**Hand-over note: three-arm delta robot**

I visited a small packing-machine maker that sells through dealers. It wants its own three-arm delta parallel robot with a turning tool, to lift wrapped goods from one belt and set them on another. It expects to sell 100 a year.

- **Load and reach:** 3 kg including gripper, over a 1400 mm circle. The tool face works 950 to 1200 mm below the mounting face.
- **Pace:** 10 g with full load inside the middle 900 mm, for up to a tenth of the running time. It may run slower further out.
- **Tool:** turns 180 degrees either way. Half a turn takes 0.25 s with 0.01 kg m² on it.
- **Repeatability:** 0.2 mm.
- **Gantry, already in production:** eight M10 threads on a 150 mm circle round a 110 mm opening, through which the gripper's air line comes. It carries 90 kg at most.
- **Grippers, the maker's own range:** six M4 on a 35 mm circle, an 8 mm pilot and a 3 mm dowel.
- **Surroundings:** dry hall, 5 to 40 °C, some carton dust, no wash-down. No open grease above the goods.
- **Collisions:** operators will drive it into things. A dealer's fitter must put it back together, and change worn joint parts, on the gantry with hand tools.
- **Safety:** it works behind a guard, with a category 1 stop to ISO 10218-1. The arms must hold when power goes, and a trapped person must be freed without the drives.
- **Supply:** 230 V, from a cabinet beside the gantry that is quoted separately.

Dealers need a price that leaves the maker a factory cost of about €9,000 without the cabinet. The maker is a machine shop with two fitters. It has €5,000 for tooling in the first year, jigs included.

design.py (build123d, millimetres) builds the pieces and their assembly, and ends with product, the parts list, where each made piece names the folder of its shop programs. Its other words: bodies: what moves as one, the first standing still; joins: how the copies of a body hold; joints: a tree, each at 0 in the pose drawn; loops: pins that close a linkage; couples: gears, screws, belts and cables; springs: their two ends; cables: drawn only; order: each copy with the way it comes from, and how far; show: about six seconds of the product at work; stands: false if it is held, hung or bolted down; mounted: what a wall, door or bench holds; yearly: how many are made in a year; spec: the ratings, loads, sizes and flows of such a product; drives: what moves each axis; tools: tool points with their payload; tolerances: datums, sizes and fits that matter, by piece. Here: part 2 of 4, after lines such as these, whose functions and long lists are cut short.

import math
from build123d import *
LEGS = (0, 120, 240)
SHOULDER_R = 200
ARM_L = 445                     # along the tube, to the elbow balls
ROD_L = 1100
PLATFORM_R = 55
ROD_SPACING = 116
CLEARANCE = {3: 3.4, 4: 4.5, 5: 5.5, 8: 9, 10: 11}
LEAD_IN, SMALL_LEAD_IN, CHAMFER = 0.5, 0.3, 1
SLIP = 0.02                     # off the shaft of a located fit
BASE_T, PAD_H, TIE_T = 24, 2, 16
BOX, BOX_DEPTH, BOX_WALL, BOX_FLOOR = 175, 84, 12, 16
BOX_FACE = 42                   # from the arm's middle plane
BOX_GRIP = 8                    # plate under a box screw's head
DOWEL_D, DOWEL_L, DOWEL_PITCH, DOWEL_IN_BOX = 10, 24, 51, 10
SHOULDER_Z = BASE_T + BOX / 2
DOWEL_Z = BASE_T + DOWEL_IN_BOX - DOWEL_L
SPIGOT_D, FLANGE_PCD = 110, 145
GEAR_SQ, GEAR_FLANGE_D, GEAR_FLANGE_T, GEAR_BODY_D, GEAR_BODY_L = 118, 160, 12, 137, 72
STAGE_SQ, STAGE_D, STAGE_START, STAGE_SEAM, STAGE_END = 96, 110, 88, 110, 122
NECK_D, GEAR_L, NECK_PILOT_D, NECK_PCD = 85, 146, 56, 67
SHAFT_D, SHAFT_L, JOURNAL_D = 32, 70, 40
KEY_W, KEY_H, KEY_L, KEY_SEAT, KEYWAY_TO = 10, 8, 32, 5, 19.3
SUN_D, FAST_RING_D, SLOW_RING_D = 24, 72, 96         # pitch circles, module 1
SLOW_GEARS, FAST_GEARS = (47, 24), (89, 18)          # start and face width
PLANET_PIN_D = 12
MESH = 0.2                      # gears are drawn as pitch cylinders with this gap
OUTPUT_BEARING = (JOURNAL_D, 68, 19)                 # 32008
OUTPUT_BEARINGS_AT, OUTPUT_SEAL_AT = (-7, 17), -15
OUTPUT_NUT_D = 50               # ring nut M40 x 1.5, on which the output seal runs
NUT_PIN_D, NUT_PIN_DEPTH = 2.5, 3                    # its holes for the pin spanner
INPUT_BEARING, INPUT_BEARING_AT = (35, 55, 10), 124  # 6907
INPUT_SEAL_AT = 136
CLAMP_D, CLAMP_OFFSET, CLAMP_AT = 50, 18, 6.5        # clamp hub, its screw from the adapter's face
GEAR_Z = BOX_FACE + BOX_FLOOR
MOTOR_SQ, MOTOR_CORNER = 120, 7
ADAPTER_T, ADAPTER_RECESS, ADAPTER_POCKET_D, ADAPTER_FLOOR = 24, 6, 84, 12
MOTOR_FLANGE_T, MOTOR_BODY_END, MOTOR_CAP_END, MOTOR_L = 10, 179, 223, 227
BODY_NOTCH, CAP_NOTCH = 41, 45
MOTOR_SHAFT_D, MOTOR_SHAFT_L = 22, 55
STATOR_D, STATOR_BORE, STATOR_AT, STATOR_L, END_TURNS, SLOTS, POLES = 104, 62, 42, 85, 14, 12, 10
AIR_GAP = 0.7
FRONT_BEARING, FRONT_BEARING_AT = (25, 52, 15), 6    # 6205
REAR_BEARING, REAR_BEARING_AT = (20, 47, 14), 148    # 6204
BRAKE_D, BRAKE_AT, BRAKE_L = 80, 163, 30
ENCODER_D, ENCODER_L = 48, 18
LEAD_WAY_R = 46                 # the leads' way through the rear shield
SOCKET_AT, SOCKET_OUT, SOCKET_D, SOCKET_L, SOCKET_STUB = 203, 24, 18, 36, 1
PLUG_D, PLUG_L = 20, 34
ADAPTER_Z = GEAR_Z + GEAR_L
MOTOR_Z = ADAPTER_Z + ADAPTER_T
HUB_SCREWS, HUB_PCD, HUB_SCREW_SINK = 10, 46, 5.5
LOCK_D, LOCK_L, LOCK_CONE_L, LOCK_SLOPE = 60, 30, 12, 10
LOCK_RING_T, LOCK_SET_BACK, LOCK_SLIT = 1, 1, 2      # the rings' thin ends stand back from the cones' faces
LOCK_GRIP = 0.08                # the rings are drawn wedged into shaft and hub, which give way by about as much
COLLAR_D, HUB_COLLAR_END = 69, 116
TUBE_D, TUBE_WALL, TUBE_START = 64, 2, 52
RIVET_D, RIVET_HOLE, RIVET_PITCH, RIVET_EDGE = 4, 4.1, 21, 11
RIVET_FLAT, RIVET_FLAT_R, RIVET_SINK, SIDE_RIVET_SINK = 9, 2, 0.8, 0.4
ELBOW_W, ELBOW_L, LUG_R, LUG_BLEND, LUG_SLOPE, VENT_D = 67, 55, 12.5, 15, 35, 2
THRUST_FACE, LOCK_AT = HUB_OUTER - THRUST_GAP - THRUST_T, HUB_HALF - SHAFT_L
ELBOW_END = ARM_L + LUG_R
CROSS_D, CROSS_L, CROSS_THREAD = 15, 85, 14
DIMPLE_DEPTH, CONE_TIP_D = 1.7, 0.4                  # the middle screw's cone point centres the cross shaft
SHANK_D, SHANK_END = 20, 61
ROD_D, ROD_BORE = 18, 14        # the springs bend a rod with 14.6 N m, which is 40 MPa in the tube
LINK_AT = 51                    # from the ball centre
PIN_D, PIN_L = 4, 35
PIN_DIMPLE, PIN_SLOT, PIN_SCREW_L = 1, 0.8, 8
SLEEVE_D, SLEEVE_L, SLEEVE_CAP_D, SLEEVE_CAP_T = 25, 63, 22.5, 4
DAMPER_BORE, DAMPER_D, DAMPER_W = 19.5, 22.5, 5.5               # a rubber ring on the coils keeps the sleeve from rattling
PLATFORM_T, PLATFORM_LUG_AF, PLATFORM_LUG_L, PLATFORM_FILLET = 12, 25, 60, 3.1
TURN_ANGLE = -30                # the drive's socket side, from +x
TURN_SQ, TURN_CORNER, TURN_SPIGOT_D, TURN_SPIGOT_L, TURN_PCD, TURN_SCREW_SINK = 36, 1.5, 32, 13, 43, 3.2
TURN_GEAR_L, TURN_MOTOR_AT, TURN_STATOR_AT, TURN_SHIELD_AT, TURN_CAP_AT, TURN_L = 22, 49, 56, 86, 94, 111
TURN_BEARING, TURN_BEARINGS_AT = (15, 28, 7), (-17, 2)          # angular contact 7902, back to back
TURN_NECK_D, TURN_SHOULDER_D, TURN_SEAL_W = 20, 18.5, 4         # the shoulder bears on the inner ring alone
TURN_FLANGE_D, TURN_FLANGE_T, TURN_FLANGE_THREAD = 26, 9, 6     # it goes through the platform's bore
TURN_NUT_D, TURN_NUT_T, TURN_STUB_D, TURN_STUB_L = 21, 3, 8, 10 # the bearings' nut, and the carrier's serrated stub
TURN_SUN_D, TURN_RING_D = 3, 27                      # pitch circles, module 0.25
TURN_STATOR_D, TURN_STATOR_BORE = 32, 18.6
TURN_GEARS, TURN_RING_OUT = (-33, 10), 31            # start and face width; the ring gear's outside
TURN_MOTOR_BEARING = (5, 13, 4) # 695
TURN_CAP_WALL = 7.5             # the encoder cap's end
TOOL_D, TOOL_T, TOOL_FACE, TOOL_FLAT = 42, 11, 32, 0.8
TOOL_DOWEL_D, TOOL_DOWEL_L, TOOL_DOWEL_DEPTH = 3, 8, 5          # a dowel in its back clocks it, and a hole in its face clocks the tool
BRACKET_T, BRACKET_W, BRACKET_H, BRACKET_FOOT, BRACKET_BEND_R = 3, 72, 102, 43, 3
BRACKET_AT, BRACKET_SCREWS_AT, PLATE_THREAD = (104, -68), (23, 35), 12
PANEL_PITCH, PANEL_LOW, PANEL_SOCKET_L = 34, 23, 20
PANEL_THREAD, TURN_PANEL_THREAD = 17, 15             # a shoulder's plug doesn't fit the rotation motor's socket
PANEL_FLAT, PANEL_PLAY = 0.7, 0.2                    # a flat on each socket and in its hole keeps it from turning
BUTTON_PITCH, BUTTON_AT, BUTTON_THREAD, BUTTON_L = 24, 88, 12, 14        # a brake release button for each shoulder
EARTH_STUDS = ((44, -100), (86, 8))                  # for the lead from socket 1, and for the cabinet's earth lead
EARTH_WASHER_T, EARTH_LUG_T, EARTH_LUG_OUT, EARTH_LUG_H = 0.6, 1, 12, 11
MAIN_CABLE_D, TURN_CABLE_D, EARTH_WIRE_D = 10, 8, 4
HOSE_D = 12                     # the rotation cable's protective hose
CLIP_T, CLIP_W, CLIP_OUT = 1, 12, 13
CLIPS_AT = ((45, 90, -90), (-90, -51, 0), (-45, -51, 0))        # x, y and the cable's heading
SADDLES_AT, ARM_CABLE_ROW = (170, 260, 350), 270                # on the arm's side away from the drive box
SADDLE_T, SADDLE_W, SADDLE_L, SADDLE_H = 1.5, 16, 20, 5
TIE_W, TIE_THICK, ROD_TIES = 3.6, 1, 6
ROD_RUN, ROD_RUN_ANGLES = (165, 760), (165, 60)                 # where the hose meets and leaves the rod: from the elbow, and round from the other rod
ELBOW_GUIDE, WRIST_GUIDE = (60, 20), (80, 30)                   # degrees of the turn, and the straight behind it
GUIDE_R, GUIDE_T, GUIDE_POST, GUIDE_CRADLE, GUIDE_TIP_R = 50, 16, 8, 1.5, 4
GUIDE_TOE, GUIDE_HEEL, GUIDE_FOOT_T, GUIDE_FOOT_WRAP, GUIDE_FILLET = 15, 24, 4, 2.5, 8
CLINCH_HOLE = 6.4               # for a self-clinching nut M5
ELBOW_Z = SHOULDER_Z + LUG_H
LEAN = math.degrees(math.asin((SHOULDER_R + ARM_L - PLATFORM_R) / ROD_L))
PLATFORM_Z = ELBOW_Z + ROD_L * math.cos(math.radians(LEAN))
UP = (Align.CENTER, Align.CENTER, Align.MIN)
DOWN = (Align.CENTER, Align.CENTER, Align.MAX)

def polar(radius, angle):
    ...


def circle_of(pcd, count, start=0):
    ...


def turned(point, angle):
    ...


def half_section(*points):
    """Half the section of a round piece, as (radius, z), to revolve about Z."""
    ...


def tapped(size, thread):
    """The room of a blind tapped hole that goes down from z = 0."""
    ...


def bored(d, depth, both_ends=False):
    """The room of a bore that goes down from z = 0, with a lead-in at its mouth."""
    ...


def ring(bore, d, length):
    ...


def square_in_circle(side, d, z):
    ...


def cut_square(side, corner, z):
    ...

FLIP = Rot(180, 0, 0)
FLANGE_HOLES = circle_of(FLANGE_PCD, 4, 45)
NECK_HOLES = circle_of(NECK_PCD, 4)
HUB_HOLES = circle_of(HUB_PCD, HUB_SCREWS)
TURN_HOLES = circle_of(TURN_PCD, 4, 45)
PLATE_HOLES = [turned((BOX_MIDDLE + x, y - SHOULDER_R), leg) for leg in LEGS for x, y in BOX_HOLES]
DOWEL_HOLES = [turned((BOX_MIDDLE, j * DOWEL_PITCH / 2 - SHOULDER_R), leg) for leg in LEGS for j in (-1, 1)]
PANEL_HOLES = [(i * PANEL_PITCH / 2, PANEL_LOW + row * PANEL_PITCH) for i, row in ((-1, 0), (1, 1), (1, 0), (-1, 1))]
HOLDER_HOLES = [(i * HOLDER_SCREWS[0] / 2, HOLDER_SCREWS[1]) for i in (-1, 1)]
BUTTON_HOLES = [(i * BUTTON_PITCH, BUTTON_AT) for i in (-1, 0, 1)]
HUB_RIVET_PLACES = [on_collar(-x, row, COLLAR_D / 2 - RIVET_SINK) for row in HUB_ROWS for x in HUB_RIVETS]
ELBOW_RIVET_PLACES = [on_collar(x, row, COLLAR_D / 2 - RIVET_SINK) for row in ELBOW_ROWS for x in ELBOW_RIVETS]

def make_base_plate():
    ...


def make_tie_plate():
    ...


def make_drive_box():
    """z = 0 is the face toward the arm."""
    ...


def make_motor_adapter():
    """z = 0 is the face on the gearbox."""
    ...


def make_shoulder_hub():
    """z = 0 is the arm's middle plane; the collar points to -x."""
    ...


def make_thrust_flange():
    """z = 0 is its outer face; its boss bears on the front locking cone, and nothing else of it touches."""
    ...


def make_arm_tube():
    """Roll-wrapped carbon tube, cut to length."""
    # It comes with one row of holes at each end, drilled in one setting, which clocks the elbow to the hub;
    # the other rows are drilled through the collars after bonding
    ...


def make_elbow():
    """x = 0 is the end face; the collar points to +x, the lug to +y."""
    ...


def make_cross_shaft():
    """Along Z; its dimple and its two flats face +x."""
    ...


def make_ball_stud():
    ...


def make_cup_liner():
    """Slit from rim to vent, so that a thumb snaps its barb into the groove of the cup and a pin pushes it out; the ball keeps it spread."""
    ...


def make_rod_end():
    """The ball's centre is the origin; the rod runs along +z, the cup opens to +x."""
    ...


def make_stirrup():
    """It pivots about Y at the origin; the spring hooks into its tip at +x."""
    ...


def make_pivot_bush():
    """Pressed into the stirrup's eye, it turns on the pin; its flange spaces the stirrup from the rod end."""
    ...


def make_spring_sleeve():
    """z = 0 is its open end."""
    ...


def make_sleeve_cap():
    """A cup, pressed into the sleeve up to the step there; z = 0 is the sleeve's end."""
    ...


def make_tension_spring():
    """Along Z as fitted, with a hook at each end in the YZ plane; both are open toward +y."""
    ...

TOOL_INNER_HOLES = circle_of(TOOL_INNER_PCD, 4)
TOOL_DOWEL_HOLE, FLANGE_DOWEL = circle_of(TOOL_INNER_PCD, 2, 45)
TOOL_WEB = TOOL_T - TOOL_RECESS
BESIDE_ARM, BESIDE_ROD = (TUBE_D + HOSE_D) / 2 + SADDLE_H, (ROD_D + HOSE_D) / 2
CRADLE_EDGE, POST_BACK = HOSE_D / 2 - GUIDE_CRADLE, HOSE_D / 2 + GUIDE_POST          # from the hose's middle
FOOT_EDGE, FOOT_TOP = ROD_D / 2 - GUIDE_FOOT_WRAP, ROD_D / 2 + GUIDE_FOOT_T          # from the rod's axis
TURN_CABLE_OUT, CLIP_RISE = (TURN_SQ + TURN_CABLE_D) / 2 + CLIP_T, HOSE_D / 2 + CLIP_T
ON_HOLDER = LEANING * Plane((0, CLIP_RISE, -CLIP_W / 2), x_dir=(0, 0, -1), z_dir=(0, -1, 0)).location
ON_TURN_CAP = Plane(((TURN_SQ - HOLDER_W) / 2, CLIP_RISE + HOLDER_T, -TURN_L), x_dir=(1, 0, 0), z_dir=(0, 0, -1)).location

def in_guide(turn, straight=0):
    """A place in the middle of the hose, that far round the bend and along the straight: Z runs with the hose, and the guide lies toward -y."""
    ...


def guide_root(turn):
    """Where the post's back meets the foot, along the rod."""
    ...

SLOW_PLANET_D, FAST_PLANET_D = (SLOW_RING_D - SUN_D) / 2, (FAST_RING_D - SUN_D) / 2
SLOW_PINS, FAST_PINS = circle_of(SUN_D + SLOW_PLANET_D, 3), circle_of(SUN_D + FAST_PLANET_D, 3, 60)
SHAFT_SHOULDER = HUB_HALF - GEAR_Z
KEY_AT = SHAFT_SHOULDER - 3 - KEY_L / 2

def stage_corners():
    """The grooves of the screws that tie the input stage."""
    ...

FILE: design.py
def make_gearbox_housing():
    """Output housing, with the slow stage's ring gear."""
    front, seat = 0.5 - BOX_FLOOR, OUTPUT_BEARING[1] / 2
    first, second = OUTPUT_BEARINGS_AT
    rib, room, ring_end = first + OUTPUT_BEARING[2], second + OUTPUT_BEARING[2], sum(SLOW_GEARS) + 5
    with BuildPart() as housing:
        Cylinder((SPIGOT_D - SLIP) / 2, -front, align=DOWN)
        chamfer(housing.edges().sort_by(Axis.Z)[0], LEAD_IN)
        extrude(square_in_circle(GEAR_SQ, GEAR_FLANGE_D, 0), GEAR_FLANGE_T)
        extrude(square_in_circle(GEAR_SQ, GEAR_BODY_D, GEAR_FLANGE_T), GEAR_BODY_L - GEAR_FLANGE_T)
        loft([square_in_circle(GEAR_SQ, GEAR_BODY_D, GEAR_BODY_L), square_in_circle(STAGE_SQ, STAGE_D, STAGE_START)], ruled=True)
        with Locations(FLANGE_HOLES):
            Cylinder(CLEARANCE[8] / 2, GEAR_FLANGE_T, align=UP, mode=Mode.SUBTRACT)
        with Locations([(x, y, GEAR_FLANGE_T) for x, y in FLANGE_HOLES]):
            Cylinder(8.5, STAGE_START, align=UP, mode=Mode.SUBTRACT)
        with PolarLocations(GEAR_SQ / 2, 4):       # recesses either side of a rib
            with Locations((0, -18, GEAR_FLANGE_T + 3), (0, 18, GEAR_FLANGE_T + 3)):
                Box(10, 32, 42, align=UP, mode=Mode.SUBTRACT)
        revolve(half_section((0, front), (31, front), (31, first), (seat, first), (seat, rib), (seat - 3, rib), (seat - 3, second), (seat, second),
                             (seat, room), (SLOW_RING_D / 2, room), (SLOW_RING_D / 2, ring_end), (FAST_RING_D / 2, ring_end),
                             (FAST_RING_D / 2, STAGE_START), (0, STAGE_START)), Axis.Z, mode=Mode.SUBTRACT)
    return housing.part


def make_ring_gear():
    with BuildPart() as gear:
        extrude(square_in_circle(STAGE_SQ, STAGE_D, STAGE_START), STAGE_SEAM - STAGE_START)
        Cylinder(FAST_RING_D / 2, STAGE_SEAM, align=UP, mode=Mode.SUBTRACT)
        add(stage_corners(), mode=Mode.SUBTRACT)
    return gear.part


def make_gearbox_neck():
    r, pilot, seat, seat_end = NECK_D / 2, (NECK_PILOT_D - SLIP) / 2, INPUT_BEARING[1] / 2, INPUT_BEARING_AT + INPUT_BEARING[2]
    with BuildPart() as neck:
        extrude(square_in_circle(STAGE_SQ, STAGE_D, STAGE_SEAM), STAGE_END - STAGE_SEAM)
        add(stage_corners(), mode=Mode.SUBTRACT)
        revolve(half_section((0, STAGE_END), (r, STAGE_END), (r, GEAR_L - 7), (r - 1, GEAR_L - 4), (r - 4, GEAR_L), (pilot, GEAR_L),
                             (pilot, GEAR_L + 2), (0, GEAR_L + 2)), Axis.Z)
        revolve(half_section((0, STAGE_SEAM), (seat - 3, STAGE_SEAM), (seat - 3, INPUT_BEARING_AT), (seat, INPUT_BEARING_AT), (seat, seat_end),
                             (26, seat_end), (26, GEAR_L + 2), (0, GEAR_L + 2)), Axis.Z, mode=Mode.SUBTRACT)
        with Locations([(x, y, GEAR_L) for x, y in NECK_HOLES]):
            add(tapped(5, 10), mode=Mode.SUBTRACT)
    return neck.part


def make_output_shaft():
    """With the slow stage's carrier."""
    r, journal, end = (SHAFT_D - SLIP) / 2, JOURNAL_D / 2, SHAFT_SHOULDER - SHAFT_L
    back, web = OUTPUT_BEARINGS_AT[1] + OUTPUT_BEARING[2], SLOW_GEARS[0]
    with BuildPart() as shaft:
        revolve(half_section((0, end + 32), (5.1, end + 28), (5.1, end + 2), (7, end), (r - 1, end), (r, end + 1), (r, SHAFT_SHOULDER),
                             (journal, SHAFT_SHOULDER), (journal, back), (journal + 4, back), (journal + 4, back + 2), (42, back + 2), (42, web),
                             (6.03, web), (6.03, web - 12), (0, web - 12)), Axis.Z)
        with Locations([(x, y, web) for x, y in SLOW_PINS]):
            Cylinder(PLANET_PIN_D / 2, SLOW_GEARS[1] + 1, align=UP)
        with BuildSketch(Plane.XZ.offset(SHAFT_D / 2 - KEY_SEAT)):
            with Locations((0, KEY_AT)):
                SlotOverall(KEY_L, KEY_W, rotation=90)
        extrude(amount=KEY_H, mode=Mode.SUBTRACT)
    return shaft.part


def make_output_nut():
    """Holds the front cone and preloads the output bearings; it is sealed on its thread and staked. z = 0 is its outer face."""
    with BuildPart() as nut:
        Cylinder(OUTPUT_NUT_D / 2, OUTPUT_BEARINGS_AT[0] - OUTPUT_SEAL_AT, align=UP)
        chamfer(nut.edges().sort_by(Axis.Z)[0], LEAD_IN)
        Hole(JOURNAL_D / 2)
        with Locations(circle_of((JOURNAL_D + OUTPUT_NUT_D) / 2, 4)):
            Cylinder(NUT_PIN_D / 2, NUT_PIN_DEPTH, align=UP, mode=Mode.SUBTRACT)
    return nut.part


def make_key(width, height, length):
    """DIN 6885 form A, lying along X on z = 0."""
    with BuildPart() as key:
        with BuildSketch():
            SlotOverall(length, width)
        extrude(amount=height)
    return key.part


def make_middle_carrier():
    """The fast stage's carrier, with the slow stage's sun."""
    sun, start, web = (SUN_D - MESH) / 2, SLOW_GEARS[0] + 0.05, FAST_GEARS[0]
    with BuildPart() as carrier:
        revolve(half_section((0, start - 11), (6, start - 11), (6, start), (sun, start), (sun, web - 10), (32, web - 10), (32, web),
                             (5.03, web), (5.03, web - 8), (0, web - 8)), Axis.Z)
        with Locations([(x, y, web) for x, y in FAST_PINS]):
            Cylinder(PLANET_PIN_D / 2, FAST_GEARS[1] + 1, align=UP)
    return carrier.part


CLAMP_SCREW = Pos(3, -CLAMP_OFFSET, GEAR_L + CLAMP_AT) * Rot(0, 90, 0)


def make_input_hub():
    """The fast stage's sun, with the slit clamp hub that takes the motor's shaft."""
    sun, start, hub, r = (SUN_D - MESH) / 2, FAST_GEARS[0] + 0.05, STAGE_SEAM - 1, INPUT_BEARING[0] / 2
    low, high, floor = GEAR_L + 0.5, GEAR_L + 2 * CLAMP_AT - 0.5, MOTOR_Z - GEAR_Z - MOTOR_SHAFT_L - 1
    with BuildPart() as part:
        revolve(half_section((0, start - 7), (5, start - 7), (5, start), (sun, start), (sun, hub), (r, hub), (r, low), (CLAMP_D / 2, low),
                             (CLAMP_D / 2, high), (MOTOR_SHAFT_D / 2 + LEAD_IN, high), (MOTOR_SHAFT_D / 2, high - LEAD_IN),
                             (MOTOR_SHAFT_D / 2, floor), (0, floor)), Axis.Z)
        with Locations((0, -CLAMP_D / 4 - 1, high)):
            Box(2, CLAMP_D / 2, high - low + 2, align=DOWN, mode=Mode.SUBTRACT)
        with Locations(CLAMP_SCREW):
            Cylinder(5.25, CLAMP_D, align=UP, mode=Mode.SUBTRACT)
            Cylinder(3.3, 3, align=DOWN, mode=Mode.SUBTRACT)
            Cylinder(3, CLAMP_D, align=DOWN, mode=Mode.SUBTRACT)
    return part.part


def make_taper_bearing(inner):
    """The cone, or the cup."""
    # Rollers and cage are one with the cone
    bore, r, width = OUTPUT_BEARING[0] / 2, OUTPUT_BEARING[1] / 2, OUTPUT_BEARING[2]
    cone = [(bore, 0), (r - 9, 0), (r - 9, 2), (r - 6.05, 2), (r - 2.05, width - 4), (r - 5, width - 4), (r - 5, width), (bore, width)]
    cup = [(r - 6, 0), (r, 0), (r, width - 4), (r - 2, width - 4), (r - 6, 2)]
    with BuildPart() as part:
        revolve(half_section(*(cone if inner else cup)), Axis.Z)
    return part.part


def make_ball_bearing(size, inner):
    """The inner ring, or the outer ring."""
    # Balls, cage and shields are one with the outer ring
    bore, d, width = size
    parting = bore + (d - bore) * 0.32
    return ring(bore, parting, width) if inner else ring(parting + 0.04, d, width)


def make_lip_seal(bore, d, width):
    """Its lip is drawn free, inside the shaft's diameter."""
    lip = bore / 2 - 0.6
    with BuildPart() as seal:
        revolve(half_section((lip + 1, 0), (d / 2, 0), (d / 2, width), (d / 2 - 1.5, width), (d / 2 - 1.5, 1.5), (lip + 2.5, 1.5),
                             (lip + 2, width - 1), (lip, width - 1), (lip, width - 2.5)), Axis.Z)
    return seal.part


# ---------------------------------------------------------------- bought: main servo (z = 0 on its flange face)
def notched_square(notch, inside_r, bevel, z):
    """The motor's section: a square with a groove down each corner."""
    h = MOTOR_SQ / 2
    with BuildSketch(Plane.XY.offset(z)) as section:
        Polygon(*[turned(p, a) for a in range(0, 360, 90) for p in ((h, notch), (notch, notch), (notch, h))], align=None)
        corners = section.vertices().sort_by_distance((0, 0, 0))
        fillet(corners[:4], inside_r)
        chamfer(corners[4:], bevel)
    return section.sketch


def make_motor_housing():
    seat, seat_end, cap = FRONT_BEARING[1] / 2, FRONT_BEARING_AT + FRONT_BEARING[2], MOTOR_BODY_END + 6
    with BuildPart() as housing:
        Cylinder((SPIGOT_D - SLIP) / 2, 5, align=DOWN)
        chamfer(housing.edges().sort_by(Axis.Z)[0], LEAD_IN)
        with BuildSketch():
            RectangleRounded(MOTOR_SQ, MOTOR_SQ, MOTOR_CORNER)
        extrude(amount=MOTOR_FLANGE_T)
        extrude(notched_square(BODY_NOTCH, 9, 4, MOTOR_FLANGE_T), MOTOR_BODY_END - MOTOR_FLANGE_T)
        loft([notched_square(BODY_NOTCH, 9, 4, MOTOR_BODY_END), notched_square(CAP_NOTCH, 4, 3, cap)], ruled=True)
        extrude(notched_square(CAP_NOTCH, 4, 3, cap), MOTOR_CAP_END - cap)
        with Locations(FLANGE_HOLES):
            Cylinder(CLEARANCE[8] / 2, MOTOR_FLANGE_T, align=UP, mode=Mode.SUBTRACT)
        revolve(half_section((0, -5), (20, -5), (20, FRONT_BEARING_AT), (seat, FRONT_BEARING_AT), (seat, seat_end), (seat + 6, seat_end),
                             (seat + 6, 12), (STATOR_D / 2, 12), (STATOR_D / 2, MOTOR_CAP_END), (0, MOTOR_CAP_END)), Axis.Z, mode=Mode.SUBTRACT)
        with Locations(Pos(MOTOR_SQ / 2, 0, SOCKET_AT) * Rot(0, 90, 0)):
            Cylinder(7, 12, align=DOWN, mode=Mode.SUBTRACT)
    return housing.part


def make_motor_cover():
    t = MOTOR_L - MOTOR_CAP_END
    with BuildPart() as cover:
        extrude(notched_square(CAP_NOTCH, 4, 3, 0), t - 0.6)
        with BuildSketch():
            RectangleRounded(MOTOR_SQ - 0.4, 2 * CAP_NOTCH - 0.4, 3)
        extrude(amount=t)
        chamfer(cover.edges().group_by(Axis.Z)[-1], LEAD_IN)
        with BuildSketch(Plane.XY.offset(t)):       # the ring with the seam across it, and the four screw heads
            Circle(32)
            Circle(29, mode=Mode.SUBTRACT)
            with Locations((0, 20)):
                Rectangle(46, 1)
            with GridLocations(100, 76, 2, 2):
                Circle(2.9)
                Circle(2.5, mode=Mode.SUBTRACT)
                RegularPolygon(1.2, 6)
        extrude(amount=-1.5, mode=Mode.SUBTRACT)
    return cover.part


def make_motor_socket():
    """Angled hybrid socket: z = 0 on the motor's side, its mouth toward +x."""
    with BuildPart() as socket:
        with BuildSketch():
            RectangleRounded(21, 21, 2.5)
        extrude(amount=3)
        with Locations((0, 0, 3)), GridLocations(15.5, 15.5, 2, 2):
            Cylinder(1.8, 1.5, align=UP)
        Cylinder(7, SOCKET_STUB, align=DOWN)
        Cylinder(SOCKET_D / 2 - 1, SOCKET_OUT, align=UP)
        with Locations((0, 0, SOCKET_OUT)):
            Sphere(SOCKET_D / 2 + 0.3, rotation=(0, 0, 90))
        with Locations(Pos(0, 0, SOCKET_OUT) * Rot(0, 90, 0)):
            Cylinder(SOCKET_D / 2, SOCKET_L - 10, align=UP)
            Cylinder(PANEL_THREAD / 2, SOCKET_L, align=UP)
        # The swivel's collar, and the flats behind the thread
        with Locations((0, 0, SOCKET_OUT - SOCKET_D / 2 - 2)):
            Cylinder(SOCKET_D / 2, 4, align=UP)
        with BuildSketch(Plane.YZ.offset(SOCKET_D / 2 + 2)):
            with Locations((0, SOCKET_OUT)):
                RegularPolygon(SOCKET_D / 2 + 0.5, 8, major_radius=False, rotation=22.5)
        extrude(amount=8)
    return socket.part


def make_motor_plug():
    """Keyed M17 plug; z = 0 on the socket's mouth."""
    r = PLUG_D / 2
    with BuildPart() as plug:
        revolve(half_section((0, 0), (PANEL_THREAD / 2, 0), (PANEL_THREAD / 2, -8), (r, -8), (r, 6), (r - 1.5, 7), (r - 1.5, PLUG_L - 14),
                             (r - 3.5, PLUG_L - 8), (0, PLUG_L - 8)), Axis.Z)
    return plug.part


def stator_slots(z):
    with BuildSketch(Plane.XY.offset(z)) as slots:
        with PolarLocations(0, SLOTS):
            Polygon((34, -4.5), (45, -7.5), (45, 7.5), (34, 4.5), align=None)
    return slots.sketch


def make_stator():
    with BuildPart() as stator:
        add(ring(STATOR_BORE, STATOR_D, STATOR_L))
        extrude(stator_slots(0), STATOR_L, mode=Mode.SUBTRACT)
    return stator.part


def make_winding():
    with BuildPart() as winding:
        extrude(stator_slots(0), STATOR_L)
        with Locations((0, 0, -END_TURNS), (0, 0, STATOR_L)):
            add(ring(STATOR_BORE + 5, STATOR_D - 6, END_TURNS))
    return winding.part


def make_rotor():
    shaft, front, rear, magnets = (MOTOR_SHAFT_D - SLIP) / 2, FRONT_BEARING[0] / 2, REAR_BEARING[0] / 2, STATOR_BORE / 2 - AIR_GAP
    shoulder, core_end, tail = FRONT_BEARING_AT + FRONT_BEARING[2], STATOR_AT + STATOR_L, BRAKE_AT + BRAKE_L
    with BuildPart() as rotor:
        revolve(half_section((0, -MOTOR_SHAFT_L), (shaft - 1, -MOTOR_SHAFT_L), (shaft, 1 - MOTOR_SHAFT_L), (shaft, -4), (front, -4), (front, shoulder),
                             (14, shoulder), (14, STATOR_AT), (magnets, STATOR_AT), (magnets, core_end), (13, core_end), (13, REAR_BEARING_AT),
                             (rear, REAR_BEARING_AT), (rear, tail - 2), (4, tail - 2), (4, tail + 10), (0, tail + 10)), Axis.Z)
        with Locations((0, 0, STATOR_AT)), PolarLocations(magnets, POLES):       # gaps between the magnets
            Box(6, 2, STATOR_L, align=UP, mode=Mode.SUBTRACT)
    return rotor.part


def make_rear_shield():
    seat, start = REAR_BEARING[1] / 2, REAR_BEARING_AT - 2
    with BuildPart() as shield:
        revolve(half_section((seat, start), (seat + 6, start), (seat + 6, BRAKE_AT - 8), (STATOR_D / 2, BRAKE_AT - 8), (STATOR_D / 2, BRAKE_AT),
                             (seat - 3, BRAKE_AT), (seat - 3, BRAKE_AT - 1), (seat, BRAKE_AT - 1)), Axis.Z)
        with Locations((LEAD_WAY_R, 0, BRAKE_AT)):
            Cylinder(4, 8, align=DOWN, mode=Mode.SUBTRACT)
    return shield.part


def make_brake():
    """Counter plate, armature and magnet body, with the room of the disc between them."""
    r = BRAKE_D / 2
    with BuildPart() as brake:
        revolve(half_section((17, 0), (r, 0), (r, BRAKE_L), (11, BRAKE_L), (11, 14), (17, 14), (17, 7.2), (r - 5, 7.2), (r - 5, 3), (17, 3)), Axis.Z)
    return brake.part


def make_brake_disc():
    bore = REAR_BEARING[0] / 2
    with BuildPart() as disc:
        revolve(half_section((bore, 1), (15, 1), (15, 3.1), (BRAKE_D / 2 - 7, 3.1), (BRAKE_D / 2 - 7, 7.1), (15, 7.1), (15, 12), (bore, 12)), Axis.Z)
    return disc.part


def make_encoder():
    r = ENCODER_D / 2
    with BuildPart() as encoder:
        revolve(half_section((6, 0), (r, 0), (r, ENCODER_L), (r - 2, ENCODER_L), (r - 2, 2), (6, 2)), Axis.Z)
    return encoder.part


def make_encoder_board(d):
    """The reading chip looks down at the disc."""
    with BuildPart() as board:
        Cylinder(d / 2, 1.6, align=UP)
        with Locations((d / 4, 0, 0)):
            Box(d / 6, d / 6, 1.5, align=DOWN)
        with Locations((-d / 6, 0, 1.6)):
            Box(d / 4, d / 4, 1.2, align=UP)
    return board.part


# ---------------------------------------------------------------- bought: rotation gear motor (z = 0 under the platform)
TURN_PLANET_D = (TURN_RING_D - TURN_SUN_D) / 2
TURN_PINS = circle_of(TURN_SUN_D + TURN_PLANET_D, 3)
TURN_POWER_LEAD, TURN_EARTH_LEAD, TURN_ENCODER_LEAD, TURN_PLUG_END, TURN_EARTH_R = -80, -89, -101, -106, 10
TURN_SHOULDER, TURN_RING_END, TURN_CARRIER = TURN_BEARINGS_AT[1] + TURN_BEARING[2], TURN_GEARS[0] - 1, sum(TURN_GEARS)
TURN_RING_TOP, TURN_SHAFT_END = TURN_BEARINGS_AT[0] - 2, TURN_BEARINGS_AT[0] - TURN_NUT_T - 0.5
TURN_TIES = circle_of(TURN_PCD, 2, 45)
TURN_FACE = TOOL_FACE + PLATFORM_T / 2 - TOOL_WEB
TURN_MOTOR_BEARINGS_AT = (-TURN_STATOR_AT + 1, -TURN_SHIELD_AT - 1 - TURN_MOTOR_BEARING[2])
TURN_CAP_HOLES = [ON_TURN_CAP * Pos(x, y) for x, y in HOLDER_HOLES]


def make_turn_gear_housing():
    """The two tool bearings are drawn against the rib between them."""
    seat, (rear, front) = TURN_BEARING[1] / 2, TURN_BEARINGS_AT
    rib = rear + TURN_BEARING[2]
    with BuildPart() as housing:
        Cylinder((TURN_SPIGOT_D - SLIP) / 2, TURN_SPIGOT_L, align=UP)
        chamfer(housing.edges().sort_by(Axis.Z)[-1], CHAMFER)
        extrude(cut_square(TURN_SQ, TURN_CORNER, 0), -TURN_GEAR_L)
        revolve(half_section((0, TURN_SPIGOT_L), (seat, TURN_SPIGOT_L), (seat, front), (seat - 2, front), (seat - 2, rib), (seat, rib), (seat, TURN_RING_TOP),
                             (TURN_RING_OUT / 2, TURN_RING_TOP), (TURN_RING_OUT / 2, -TURN_GEAR_L), (0, -TURN_GEAR_L)), Axis.Z, mode=Mode.SUBTRACT)
        with Locations(TURN_HOLES):
            add(tapped(3, 9), mode=Mode.SUBTRACT)
        with Locations([(x, y, -TURN_GEAR_L) for x, y in TURN_HOLES]):
            Cylinder(4, 8, align=UP, mode=Mode.SUBTRACT)
    return housing.part

def make_turn_adapter():
    with BuildPart() as adapter:
        extrude(cut_square(TURN_SQ, TURN_CORNER, -TURN_GEAR_L), TURN_GEAR_L - TURN_MOTOR_AT)
        Cylinder(11, TURN_MOTOR_AT, align=DOWN, mode=Mode.SUBTRACT)
        Cylinder(TURN_RING_OUT / 2, -TURN_RING_END, align=DOWN, mode=Mode.SUBTRACT)
        with Locations(Pos(6, -TURN_SQ / 2, -36) * Rot(90, 0, 0)):       # the plugged hole to the clamp screw
            Cylinder(2.5, 1.5, align=DOWN, mode=Mode.SUBTRACT)
        with BuildSketch(Plane.XY.offset(-TURN_GEAR_L)):                 # the heads of the screws in the housing's corners
            with Locations(TURN_HOLES):
                Circle(2.75)
                RegularPolygon(1.25, 6, major_radius=False, mode=Mode.SUBTRACT)
        extrude(amount=3)
    return adapter.part


def make_turn_motor_housing():
    with BuildPart() as housing:
        extrude(cut_square(TURN_SQ, TURN_CORNER, -TURN_MOTOR_AT), TURN_MOTOR_AT - TURN_CAP_AT)
        for seam in (TURN_STATOR_AT, TURN_SHIELD_AT):
            extrude(cut_square(TURN_SQ + 1, TURN_CORNER, -seam) - cut_square(TURN_SQ - 0.8, TURN_CORNER, -seam), -0.5, mode=Mode.SUBTRACT)
        with Locations([(x, y, -TURN_STATOR_AT) for x, y in TURN_TIES]):
            Cylinder(4.2, TURN_CAP_AT - TURN_STATOR_AT, align=DOWN, mode=Mode.SUBTRACT)
            Cylinder(2.6, 3, align=DOWN)
        Cylinder(TURN_MOTOR_BEARING[1] / 2, TURN_CAP_AT, align=DOWN, mode=Mode.SUBTRACT)
        with Locations((0, 0, -TURN_STATOR_AT)):
            Cylinder(TURN_STATOR_D / 2, TURN_SHIELD_AT - TURN_STATOR_AT, align=DOWN, mode=Mode.SUBTRACT)
        with Locations(Pos(TURN_SQ / 2, 0, TURN_POWER_LEAD) * Rot(0, 90, 0)):
            Cylinder(2, 4, align=DOWN, mode=Mode.SUBTRACT)
        with Locations(Pos(TURN_SQ / 2, 0, TURN_EARTH_LEAD) * Rot(0, 90, 0)):       # the earth terminal, under the plug
            Cylinder(1.5, TURN_SQ / 2 - TURN_EARTH_R, align=DOWN, mode=Mode.SUBTRACT)
    return housing.part


def make_turn_cap():
    with BuildPart() as cap:
        extrude(cut_square(TURN_SQ, TURN_CORNER, -TURN_CAP_AT), TURN_CAP_AT - TURN_L)
        Cylinder(15, TURN_L - TURN_CAP_WALL, align=DOWN, mode=Mode.SUBTRACT)
        with Locations(TURN_CAP_HOLES):         # M3 for the cable holder
            Cylinder(3 / 2, TURN_CAP_WALL, align=DOWN, mode=Mode.SUBTRACT)
        with Locations(Pos(TURN_SQ / 2, 0, TURN_ENCODER_LEAD) * Rot(0, 90, 0)):
            Cylinder(2, 5, align=DOWN, mode=Mode.SUBTRACT)
    return cap.part


def make_turn_plug():
    """Flat twin plug for power and encoder; its cable leaves toward -z."""
    with BuildPart() as plug:
        with Locations((TURN_SQ / 2 + 3.5, 0, TURN_POWER_LEAD), (TURN_SQ / 2 + 3.5, 0, TURN_PLUG_END + 8)):
            Box(7, 13, 16)
        chamfer(plug.edges().group_by(Axis.X)[-1], 1)
        with Locations((TURN_SQ / 2 + 2, 0, TURN_EARTH_LEAD)):
            Box(4, 8, 4)
        with Locations((TURN_CABLE_OUT, 0, -TURN_L)):                    # its gland
            Cylinder(TURN_CABLE_D / 2 + 0.8, 12, align=UP)
    return plug.part


def make_turn_output():
    """Journal, neck and flange in one, of hardened and tempered steel."""
    journal, shoulder, neck, r, stub = TURN_BEARING[0] / 2, TURN_SHOULDER_D / 2, TURN_NECK_D / 2, (TURN_FLANGE_D - SLIP) / 2, TURN_STUB_D / 2
    back, floor = TURN_FACE - TURN_FLANGE_T, TURN_SHAFT_END + TURN_STUB_L + 0.5
    with BuildPart() as shaft:
        revolve(half_section((0, floor), (stub, floor), (stub, TURN_SHAFT_END), (journal, TURN_SHAFT_END), (journal, TURN_SHOULDER), (shoulder, TURN_SHOULDER),
                             (neck, TURN_SHOULDER + neck - shoulder), (neck, back), (r, back), (r, TURN_FACE - LEAD_IN), (r - LEAD_IN, TURN_FACE),
                             (0, TURN_FACE)), Axis.Z)
        fillet(shaft.edges().filter_by(GeomType.CIRCLE).filter_by_position(Axis.Z, back - 0.1, back + 0.1).sort_by(SortBy.RADIUS)[0], 2)
        with Locations([(x, y, TURN_FACE) for x, y in TOOL_INNER_HOLES]):
            add(tapped(3, TURN_FLANGE_THREAD), mode=Mode.SUBTRACT)
        with Locations((*FLANGE_DOWEL, TURN_FACE)):
            add(bored(TOOL_DOWEL_D + SLIP, TOOL_DOWEL_DEPTH), mode=Mode.SUBTRACT)
    return shaft.part


def make_turn_nut():
    """Preloads the tool bearings, and is staked; z = 0 on the rear one's inner ring."""
    bore, nose, r = TURN_BEARING[0] / 2, TURN_SHOULDER_D / 2, TURN_NUT_D / 2
    with BuildPart() as nut:
        revolve(half_section((bore, 0), (nose, 0), (r, -LEAD_IN), (r, -TURN_NUT_T), (bore, -TURN_NUT_T)), Axis.Z)
    return nut.part


def make_turn_carrier():
    """Its stub is pressed into the output shaft."""
    stub, end = TURN_STUB_D / 2, TURN_SHAFT_END + TURN_STUB_L
    with BuildPart() as carrier:
        revolve(half_section((0, TURN_CARRIER), (12, TURN_CARRIER), (12, TURN_SHAFT_END), (stub, TURN_SHAFT_END), (stub, end), (0, end)), Axis.Z)
        with Locations([(x, y, TURN_CARRIER) for x, y in TURN_PINS]):
            Cylinder(2, TURN_GEARS[1] + 0.5, align=DOWN)
    return carrier.part


def make_turn_rotor():
    """With its coupling and the sun."""
    sun, shaft, magnets = (TURN_SUN_D - MESH) / 2, TURN_MOTOR_BEARING[0] / 2, TURN_STATOR_BORE / 2 - 0.3
    tip, hub, top, bottom = TURN_CARRIER - 0.5, TURN_RING_END - 0.5, -TURN_STATOR_AT - 1, 1 - TURN_SHIELD_AT
    front, rear = TURN_MOTOR_BEARINGS_AT[0], TURN_MOTOR_BEARINGS_AT[1] + TURN_MOTOR_BEARING[2]
    with BuildPart() as rotor:
        revolve(half_section((0, tip), (sun, tip), (sun, hub), (9, hub), (9, 2 - TURN_MOTOR_AT), (shaft, 2 - TURN_MOTOR_AT), (shaft, front),
                             (shaft + 1, front), (shaft + 1, top), (magnets, top), (magnets, bottom), (shaft + 1, bottom), (shaft + 1, rear),
                             (shaft, rear), (shaft, -97), (0, -97)), Axis.Z)
    return rotor.part


# ---------------------------------------------------------------- bought: small parts
def make_cap_screw(d, length):
    """ISO 4762."""
    head, key = {3: (5.5, 2.5), 4: (7, 3), 5: (8.5, 4), 6: (10, 5), 8: (13, 6)}[d]
    with BuildPart() as screw:
        revolve(half_section((0, -length), (d / 2 - 0.4, -length), (d / 2, 0.4 - length), (d / 2, 0), (head / 2, 0), (head / 2, 0.9 * d),
                             (head / 2 - 0.1 * d, d), (0, d)), Axis.Z)
        with BuildSketch(Plane.XY.offset(d)):
            RegularPolygon(key / 2, 6, major_radius=False)
        extrude(amount=-0.55 * d, mode=Mode.SUBTRACT)
    return screw.part


def make_set_screw(d, length, tip_d=None):
    """ISO 4026, or ISO 4027 with a cone point down to tip_d."""
    point = (d - tip_d) / 2 if tip_d else 0.5
    with BuildPart() as screw:
        revolve(half_section((0, -length), (d / 2 - point, -length), (d / 2, point - length), (d / 2, 0), (0, 0)), Axis.Z)
        with BuildSketch():
            RegularPolygon(d / 4, 6, major_radius=False)
        extrude(amount=-0.39 * length, mode=Mode.SUBTRACT)
    return screw.part


def make_dowel(d, length):
    """ISO 2338."""
    with BuildPart() as pin:
        Cylinder(d / 2, length, align=UP)
        chamfer(pin.edges().filter_by(GeomType.CIRCLE), d / 10)
    return pin.part


def make_pivot_pin():
    """Its dimple, for the screw that holds it, faces -x; a screwdriver in its end turns it there."""
    with BuildPart() as pin:
        add(make_dowel(PIN_D, PIN_L))
        with Locations(Pos(-PIN_D / 2, 0, PIN_L / 2) * Rot(0, -90, 0)):
            Cone(0, PIN_DIMPLE, PIN_DIMPLE, align=DOWN, mode=Mode.SUBTRACT)
        Box(2 * PIN_D, PIN_SLOT, PIN_SLOT, align=UP, mode=Mode.SUBTRACT)
    return pin.part


def make_blind_rivet(grip):
    """ISO 15983, as set: the head stands on z = 0."""
    r = RIVET_D / 2
    with BuildPart() as rivet:
        with BuildSketch(Plane.XZ):
            with BuildLine():
                RadiusArc((1, 1.3), (RIVET_D, 0), 6)
                Polyline((RIVET_D, 0), (r, 0), (r, -grip), (r + 0.7, -grip - 0.2), (r + 0.7, -grip - 1.5), (r, -grip - 2.5), (0, -grip - 2.5),
                         (0, 0), (1, 0), (1, 1.3))
            make_face()
        revolve(axis=Axis.Z)
    return rivet.part


def wedge_half(z):
    """Half the radial room between the two locking rings, that far from a cone's face."""
    return (LOCK_D - SHAFT_D) / 4 - LOCK_RING_T - (z - LOCK_SET_BACK) * math.tan(math.radians(LOCK_SLOPE))


def make_locking_rings():
    """The slit inner and outer ring, as wedged tight; z = 0 is the front cone's face."""
    middle, near, far = HUB_PCD / 2, LOCK_SET_BACK, LOCK_L - LOCK_SET_BACK
    with BuildPart() as rings:
        for side, seat in ((-1, (SHAFT_D - SLIP - LOCK_GRIP) / 2), (1, (LOCK_D + LOCK_GRIP) / 2)):
            end, crest = (middle + side * wedge_half(z) for z in (near, LOCK_L / 2))
            revolve(half_section((seat, near), (end, near), (crest, LOCK_L / 2), (end, far), (seat, far)), Axis.Z)
        Box(LOCK_D, LOCK_SLIT, LOCK_L, align=(Align.MIN, Align.CENTER, Align.MIN), mode=Mode.SUBTRACT)
    return rings.part


def make_locking_cone(hole_d):
    """z = 0 is its wide face; the front one has clearance holes, the rear one is tapped."""
    middle, wide, narrow = HUB_PCD / 2, wedge_half(0), wedge_half(LOCK_CONE_L)
    with BuildPart() as cone:
        revolve(half_section((middle - wide, 0), (middle + wide, 0), (middle + narrow, LOCK_CONE_L), (middle - narrow, LOCK_CONE_L)), Axis.Z)
        with Locations(HUB_HOLES):
            Cylinder(hole_d / 2, LOCK_CONE_L, align=UP, mode=Mode.SUBTRACT)
    return cone.part


def make_clinch_nut():
    """M5; its shank points to -z."""
    with BuildPart() as nut:
        revolve(half_section((2.5, 2), (4.35, 2), (4.35, 0), (CLINCH_HOLE / 2, 0), (CLINCH_HOLE / 2, -0.9), (2.5, -0.9)), Axis.Z)
    return nut.part


def make_panel_socket(d):
    """Hybrid socket with its cable gland: z = 0 on the panel, the cabinet's plug comes from -z."""
    r = d / 2
    with BuildPart() as socket:
        revolve(half_section((0, -6), (r - 1.5, -6), (r - 1.5, -18), (r, -18), (r, 0), (r + 2.5, 0), (r + 2.5, 3), (r + 0.5, 3),
                             (r + 0.5, PANEL_SOCKET_L - 6), (r - 1.5, PANEL_SOCKET_L), (0, PANEL_SOCKET_L)), Axis.Z)
        with Locations((r - 2, 0, -6)):             # its key
            Box(2, 2, 12, align=DOWN)
        with Locations((r, 0, 0)):
            Box(2 * PANEL_FLAT, d, 18, align=DOWN, mode=Mode.SUBTRACT)
    return socket.part


def make_panel_nut(d):
    with BuildPart() as nut:
        with BuildSketch():
            RegularPolygon(d / 2 + 2, 6, major_radius=False)
            Circle(d / 2, mode=Mode.SUBTRACT)
        extrude(amount=-4)
    return nut.part


def make_brake_button():
    """Its plunger lies sunk in the head, so that nothing brushes it; z = 0 on the panel's back, and it is pressed from -z."""
    r, face = BUTTON_THREAD / 2, -BRACKET_T - 2
    with BuildPart() as button:
        revolve(half_section((0, face + 0.5), (r - 1.5, face + 0.5), (r - 1.5, face), (r + 0.5, face), (r + 1.5, face + 1), (r + 1.5, -BRACKET_T),
                             (r, -BRACKET_T), (r, BUTTON_L), (0, BUTTON_L)), Axis.Z)
    return button.part


def make_earth_lug():
    """Ring terminal M5, bent up at +x."""
    with BuildPart() as lug:
        with BuildSketch():
            Circle(5)
            Rectangle(EARTH_LUG_OUT, 5, align=(Align.MIN, Align.CENTER))
            Circle(5.3 / 2, mode=Mode.SUBTRACT)
        extrude(amount=EARTH_LUG_T)
        with Locations((EARTH_LUG_OUT, 0, 0)):
            Cylinder(2.8, EARTH_LUG_H, align=UP)
    return lug.part


def make_cable_clip(d):
    """DIN 3016 for M5: the cable runs along X, and the tab lies toward -y."""
    r = d / 2
    with BuildPart() as clip:
        with BuildSketch(Plane.YZ):
            Rectangle(CLIP_OUT + CLIP_W / 2, 2 * CLIP_T, align=(Align.MAX, Align.MIN))
            with Locations((0, r + CLIP_T)):
                Circle(r + CLIP_T)
                Circle(r, mode=Mode.SUBTRACT)
        extrude(amount=CLIP_W / 2, both=True)
        with Locations((0, -CLIP_OUT, 0)):
            Cylinder(5.3 / 2, 2 * CLIP_T, align=UP, mode=Mode.SUBTRACT)
    return clip.part


def make_cable_saddle():
    """Bonded to the +y side of the arm tube, which lies along Z; a tie draws the hose into its cradle."""
    with BuildPart() as saddle:
        with BuildSketch():
            Circle(TUBE_D / 2 + SADDLE_T)
            Rectangle(SADDLE_W, TUBE_D, align=(Align.CENTER, Align.MIN), mode=Mode.INTERSECT)
            Rectangle(HOSE_D + SADDLE_T, BESIDE_ARM - 2 * SADDLE_T, align=(Align.CENTER, Align.MIN))
            Circle(TUBE_D / 2, mode=Mode.SUBTRACT)
            with Locations((0, BESIDE_ARM)):
                Circle(HOSE_D / 2, mode=Mode.SUBTRACT)
        extrude(amount=SADDLE_L / 2, both=True)
    return saddle.part


def make_cable_tie(tube_d, beside):
    """Drawn tight round a tube and the hose that lies on its +y side."""
    with BuildPart() as tie:
        for grow, mode in ((TIE_THICK, Mode.ADD), (0, Mode.SUBTRACT)):
            tube, cable = tube_d / 2 + grow, HOSE_D / 2 + grow
            slant = math.degrees(math.asin((tube - cable) / beside))
            (x0, y0), (x1, y1) = polar(tube, slant), polar(cable, slant)
            y1 += beside
            with BuildSketch():
                with BuildLine():
                    ThreePointArc((x0, y0), (0, -tube), (-x0, y0))
                    Line((-x0, y0), (-x1, y1))
                    ThreePointArc((-x1, y1), (0, beside + cable), (x1, y1))
                    Line((x1, y1), (x0, y0))
                make_face()
            extrude(amount=TIE_W / 2, both=True, mode=mode)
    return tie.part


def make_guide_tie(d, near, far):
    """Drawn tight round the rod or the hose, and the guide's foot or post that lies between near and far on its +y side."""
    r, half = d / 2, GUIDE_T / 2
    corners = [(half, far)] if half < r else [(half, near), (half, far)]
    x, y = polar(r, math.degrees(math.atan2(corners[0][1], half) - math.acos(r / math.hypot(*corners[0]))))
    with BuildSketch() as inside:
        with BuildLine():
            ThreePointArc((-x, y), (0, -r), (x, y))
            Polyline((x, y), *corners, *[(-cx, cy) for cx, cy in corners[::-1]], (-x, y))
        make_face()
    with BuildPart() as tie:
        with BuildSketch():
            add(inside.sketch)
            offset(amount=TIE_THICK)
            add(inside.sketch, mode=Mode.SUBTRACT)
        extrude(amount=TIE_W / 2, both=True)
    return tie.part


# ---------------------------------------------------------------- places
LEG = [Rot(0, 0, angle) for angle in LEGS]
DRIVE = [leg * Plane((0, -SHOULDER_R, SHOULDER_Z), x_dir=(0, 1, 0), z_dir=(1, 0, 0)).location for leg in LEG]
GEAR = [drive * Pos(0, 0, GEAR_Z) for drive in DRIVE]
ADAPTER = [drive * Pos(0, 0, ADAPTER_Z) for drive in DRIVE]
MOTOR = [drive * Pos(0, 0, MOTOR_Z) for drive in DRIVE]
SOCKET = [motor * Pos(MOTOR_SQ / 2, 0, SOCKET_AT) * Rot(0, 90, 0) for motor in MOTOR]
PLUG = [socket * Pos(SOCKET_L, 0, SOCKET_OUT) * Rot(0, 90, 0) for socket in SOCKET]
ELBOW = [drive * Pos(-ELBOW_END, 0, 0) for drive in DRIVE]
PLATFORM = Pos(0, 0, PLATFORM_Z)
TURN = PLATFORM * Pos(0, 0, -PLATFORM_T / 2) * Rot(0, 0, TURN_ANGLE)
TOOL = PLATFORM * Pos(0, 0, TOOL_FACE) * Rot(0, 0, TURN_ANGLE)
BRACKET = Pos(*BRACKET_AT, BASE_T) * Rot(0, 0, 90)
PANEL = [BRACKET * Pos(x, BRACKET_T, z) * Rot(-90, 0, 0) for x, z in PANEL_HOLES]
BUTTON = [BRACKET * Pos(x, BRACKET_T, z) * Rot(-90, 0, 0) for x, z in BUTTON_HOLES]
EARTH = [Pos(x, y, BASE_T + EARTH_WASHER_T) for x, y in EARTH_STUDS]
HOLDER = TURN * ON_TURN_CAP
TURN_CLIP = TURN * ON_HOLDER
CLIP = [Pos(x, y, BASE_T) * Rot(0, 0, heading) for x, y, heading in CLIPS_AT]
# Cross shafts: three elbows, then the platform's three lugs; their flats face outward
CROSS = [leg * Plane((0, -r, z), x_dir=(0, -1, 0), z_dir=(1, 0, 0)).location
         for r, z in ((SHOULDER_R + ARM_L, ELBOW_Z), (PLATFORM_R, PLATFORM_Z)) for leg in LEG]
STUD = [cross * side * Pos(0, 0, CROSS_L / 2) for cross in CROSS for side in (FLIP, Pos())]
# Forearms: Z along the rods from the elbow, X toward the other rod of the pair
PAIR = [leg * Pos(0, -SHOULDER_R - ARM_L, ELBOW_Z) * Rot(-LEAN, 0, 0) for leg in LEG]
ROD = [pair * Rot(0, 0, turn) * Pos(-ROD_SPACING / 2, 0, 0) for pair in PAIR for turn in (0, 180)]
ROD_END = [rod * end for rod in ROD for end in (Pos(), Pos(0, 0, ROD_L) * FLIP)]
LINK = [pair * Pos(0, 0, z) for pair in PAIR for z in (LINK_AT, ROD_L - LINK_AT)]
STIRRUP = [link * Rot(0, 0, turn) * Pos(-ROD_SPACING / 2, 0, 0) for link in LINK for turn in (0, 180)]
SPRING = [link * Rot(0, 90, 0) * Rot(0, 0, (-90, 90)[m % 2]) for m, link in enumerate(LINK)]
SLEEVE = [link * Rot(0, 90, 0) * Pos(0, 0, (SLEEVE_CAP_T - SLEEVE_L) / 2) for link in LINK]
# The tubes that carry the rotation cable: Z along them, the cable toward +y
CABLE_ARM = DRIVE[0] * Rot(ARM_CABLE_ROW, 0, 0) * Rot(0, -90, 0)
CABLE_ROD = [ROD[0] * Pos(0, 0, ROD_RUN[0] + share * (ROD_RUN[1] - ROD_RUN[0]))
             * Rot(0, 0, ROD_RUN_ANGLES[0] + share * (ROD_RUN_ANGLES[1] - ROD_RUN_ANGLES[0]) - 90) for share in (i / (ROD_TIES - 1) for i in range(ROD_TIES))]
GUIDE = [(CABLE_ROD[0] * Rot(0, 180, 0), *ELBOW_GUIDE), (CABLE_ROD[-1], *WRIST_GUIDE)]
GUIDE_TIE = [p * in_guide(turn, along) * Rot(0, 0, 180) for p, turn, straight in GUIDE for along in (TIE_W, straight - TIE_W)]
HEEL_TIE = [p * Pos(0, 0, guide_root(turn) + GUIDE_HEEL - TIE_W) for p, turn, _ in GUIDE]

if __name__ == "__main__":
    m8x20, m8x25, m5x20, m5x12 = make_cap_screw(8, 20), make_cap_screw(8, 25), make_cap_screw(5, 20), make_cap_screw(5, 12)
    m6x16, m5x30, m5x10, m3x16, m3x10 = make_cap_screw(6, 16), make_cap_screw(5, 30), make_cap_screw(5, 10), make_cap_screw(3, 16), make_cap_screw(3, 10)
    dowel, pivot_pin, set_screw, access_plug = make_dowel(DOWEL_D, DOWEL_L), make_pivot_pin(), make_set_screw(4, 6), make_set_screw(8, 8)
    box, adapter, hub, thrust_flange, elbow = make_drive_box(), make_motor_adapter(), make_shoulder_hub(), make_thrust_flange(), make_elbow()
    arm_tube, rod_tube = make_arm_tube(), ring(ROD_BORE, ROD_D, ROD_L - 2 * SHANK_END)
    lock_rings, front_cone, rear_cone = make_locking_rings(), make_locking_cone(CLEARANCE[5]), make_locking_cone(5)
    locating_screw, earth_washer = make_set_screw(4, 6, CONE_TIP_D), ring(5.3, 10, EARTH_WASHER_T)
    pin_screw = make_set_screw(4, PIN_SCREW_L, CONE_TIP_D)
    rivet = make_blind_rivet((COLLAR_D - TUBE_D) / 2 + TUBE_WALL - RIVET_SINK + 0.05)
    side_rivet = make_blind_rivet((ELBOW_W - TUBE_D) / 2 + TUBE_WALL - SIDE_RIVET_SINK + 0.05)
    cross_shaft, ball_stud, rod_end, liner = make_cross_shaft(), make_ball_stud(), make_rod_end(), make_cup_liner()
    stirrup, bush, sleeve, sleeve_cap, spring = make_stirrup(), make_pivot_bush(), make_spring_sleeve(), make_sleeve_cap(), make_tension_spring()
    gear_housing, ring_gear, gear_neck = make_gearbox_housing(), make_ring_gear(), make_gearbox_neck()
    output_shaft, middle_carrier, input_hub, shaft_key = make_output_shaft(), make_middle_carrier(), make_input_hub(), make_key(KEY_W, KEY_H, KEY_L)
    slow_planet, fast_planet = ring(PLANET_PIN_D, SLOW_PLANET_D - MESH, SLOW_GEARS[1]), ring(PLANET_PIN_D, FAST_PLANET_D - MESH, FAST_GEARS[1])
    cone, cup, output_nut = make_taper_bearing(True), make_taper_bearing(False), make_output_nut()
    output_seal, input_seal, motor_seal = make_lip_seal(OUTPUT_NUT_D, 62, 7), make_lip_seal(INPUT_BEARING[0], 52, 7), make_lip_seal(FRONT_BEARING[0], 40, 7)
    inner, outer = ({size: make_ball_bearing(size, which) for size in (INPUT_BEARING, FRONT_BEARING, REAR_BEARING, TURN_BEARING, TURN_MOTOR_BEARING)}
                    for which in (True, False))
    motor_housing, motor_cover, motor_socket, motor_plug = make_motor_housing(), make_motor_cover(), make_motor_socket(), make_motor_plug()
    stator, winding, rotor, rear_shield = make_stator(), make_winding(), make_rotor(), make_rear_shield()
    brake, brake_disc, encoder, encoder_disc, encoder_board = make_brake(), make_brake_disc(), make_encoder(), ring(8, 36, 2), make_encoder_board(ENCODER_D - 4)
    turn_planet, panel_socket, panel_nut = ring(4, TURN_PLANET_D - MESH, 10), make_panel_socket(PANEL_THREAD), make_panel_nut(PANEL_THREAD)
    damper, clip, saddle = ring(DAMPER_BORE, DAMPER_D, DAMPER_W), make_cable_clip(MAIN_CABLE_D), make_cable_saddle()
    arm_tie, cable_tie = make_cable_tie(TUBE_D, BESIDE_ARM), make_cable_tie(ROD_D, BESIDE_ROD)
    guide_tie, heel_tie = make_guide_tie(HOSE_D, CRADLE_EDGE, POST_BACK), make_guide_tie(ROD_D, FOOT_EDGE, FOOT_TOP)
    brake_button, button_nut = make_brake_button(), make_panel_nut(BUTTON_THREAD)
    taper_places = (Pos(0, 0, OUTPUT_BEARINGS_AT[0] + OUTPUT_BEARING[2]) * FLIP, Pos(0, 0, OUTPUT_BEARINGS_AT[1]))
    encoder_at = BRAKE_AT + BRAKE_L

    assembly = Compound(children=[
        Pos() * make_base_plate(),  # Base plate-1
        Pos(0, 0, BASE_T + BOX) * make_tie_plate(),  # Tie plate-1
        *[p * Pos(0, 0, BOX_FACE) * box for p in DRIVE],  # Drive box
        *[Pos(x, y, DOWEL_Z) * dowel for x, y in DOWEL_HOLES],  # Dowel
        *[Pos(x, y, BASE_T - BOX_GRIP) * FLIP * m8x20 for x, y in PLATE_HOLES],  # Base screw
        *[Pos(x, y, BASE_T + BOX + BOX_GRIP) * m8x20 for x, y in PLATE_HOLES],  # Tie screw
        *[p * gear_housing for p in GEAR],  # Gearbox housing
        *[p * ring_gear for p in GEAR],  # Gearbox ring gear
        *[p * gear_neck for p in GEAR],  # Gearbox neck
        *[p * output_shaft for p in GEAR],  # Gearbox output shaft
        *[p * Pos(0, KEY_SEAT - SHAFT_D / 2, KEY_AT) * Rot(90, 0, 0) * Rot(0, 0, 90) * shaft_key for p in GEAR],  # Shaft key
        *[p * q * cone for p in GEAR for q in taper_places],  # Output bearing cone
        *[p * q * cup for p in GEAR for q in taper_places],  # Output bearing cup
        *[p * Pos(0, 0, OUTPUT_SEAL_AT) * output_nut for p in GEAR],  # Output bearing nut
        *[p * Pos(0, 0, OUTPUT_SEAL_AT) * output_seal for p in GEAR],  # Output seal
        *[p * Pos(x, y, SLOW_GEARS[0]) * slow_planet for p in GEAR for x, y in SLOW_PINS],  # Slow planet
        *[p * middle_carrier for p in GEAR],  # Middle carrier
        *[p * Pos(x, y, FAST_GEARS[0]) * fast_planet for p in GEAR for x, y in FAST_PINS],  # Fast planet
        *[p * input_hub for p in GEAR],  # Input clamp hub
        *[p * CLAMP_SCREW * m6x16 for p in GEAR],  # Clamp screw
        *[p * Pos(0, 0, INPUT_BEARING_AT) * inner[INPUT_BEARING] for p in GEAR],  # Input bearing inner ring
        *[p * Pos(0, 0, INPUT_BEARING_AT) * outer[INPUT_BEARING] for p in GEAR],  # Input bearing outer ring
        *[p * Pos(0, 0, INPUT_SEAL_AT + 7) * FLIP * input_seal for p in GEAR],  # Input seal
        *[p * Pos(x, y, GEAR_FLANGE_T) * m8x25 for p in GEAR for x, y in FLANGE_HOLES],  # Gearbox screw
        *[p * adapter for p in ADAPTER],  # Motor adapter
        *[p * Pos(x, y, ADAPTER_FLOOR) * m5x20 for p in ADAPTER for x, y in NECK_HOLES],  # Adapter screw
        *[p * Pos(MOTOR_SQ / 2, -CLAMP_OFFSET, CLAMP_AT) * Rot(0, 90, 0) * access_plug for p in ADAPTER],  # Access plug
        *[p * motor_housing for p in MOTOR],  # Motor housing

        *[p * Pos(0, 0, MOTOR_CAP_END) * motor_cover for p in MOTOR],  # Motor cover
        *[p * motor_socket for p in SOCKET],  # Motor socket
        *[p * Pos(0, 0, STATOR_AT) * stator for p in MOTOR],  # Motor stator
        *[p * Pos(0, 0, STATOR_AT) * winding for p in MOTOR],  # Motor winding
        *[p * rotor for p in MOTOR],  # Motor rotor
        *[p * Pos(0, 0, -3) * motor_seal for p in MOTOR],  # Motor seal
        *[p * Pos(0, 0, FRONT_BEARING_AT) * inner[FRONT_BEARING] for p in MOTOR],  # Front bearing inner ring
        *[p * Pos(0, 0, FRONT_BEARING_AT) * outer[FRONT_BEARING] for p in MOTOR],  # Front bearing outer ring
        *[p * Pos(0, 0, REAR_BEARING_AT) * inner[REAR_BEARING] for p in MOTOR],  # Rear bearing inner ring
        *[p * Pos(0, 0, REAR_BEARING_AT) * outer[REAR_BEARING] for p in MOTOR],  # Rear bearing outer ring
        *[p * rear_shield for p in MOTOR],  # Rear shield
        *[p * Pos(0, 0, BRAKE_AT) * brake for p in MOTOR],  # Brake
        *[p * Pos(0, 0, BRAKE_AT) * brake_disc for p in MOTOR],  # Brake disc
        *[p * Pos(0, 0, encoder_at) * encoder for p in MOTOR],  # Encoder
        *[p * Pos(0, 0, encoder_at + 7) * encoder_disc for p in MOTOR],  # Encoder disc
        *[p * Pos(0, 0, encoder_at + 12) * encoder_board for p in MOTOR],  # Encoder board
        *[p * Pos(x, y, MOTOR_FLANGE_T) * m8x25 for p in MOTOR for x, y in FLANGE_HOLES],  # Motor screw
        *[p * motor_plug for p in PLUG],  # Motor plug
        *[p * hub for p in DRIVE],  # Shoulder hub
        *[p * Pos(0, 0, LOCK_AT) * lock_rings for p in DRIVE],  # Locking rings
        *[p * Pos(0, 0, LOCK_AT) * front_cone for p in DRIVE],  # Front locking cone
        *[p * Pos(0, 0, LOCK_AT + LOCK_L) * FLIP * rear_cone for p in DRIVE],  # Rear locking cone
        *[p * Pos(0, 0, THRUST_FACE) * thrust_flange for p in DRIVE],  # Thrust flange
        *[p * Pos(x, y, THRUST_FACE + HUB_SCREW_SINK) * FLIP * m5x30 for p in DRIVE for x, y in HUB_HOLES],  # Hub screw
        *[p * arm_tube for p in DRIVE],  # Arm tube
        *[p * elbow for p in ELBOW],  # Elbow
        *[p * q * rivet for p in DRIVE for q in HUB_RIVET_PLACES + [Pos(-ELBOW_END, 0, 0) * e for e in ELBOW_RIVET_PLACES]],  # Rivet
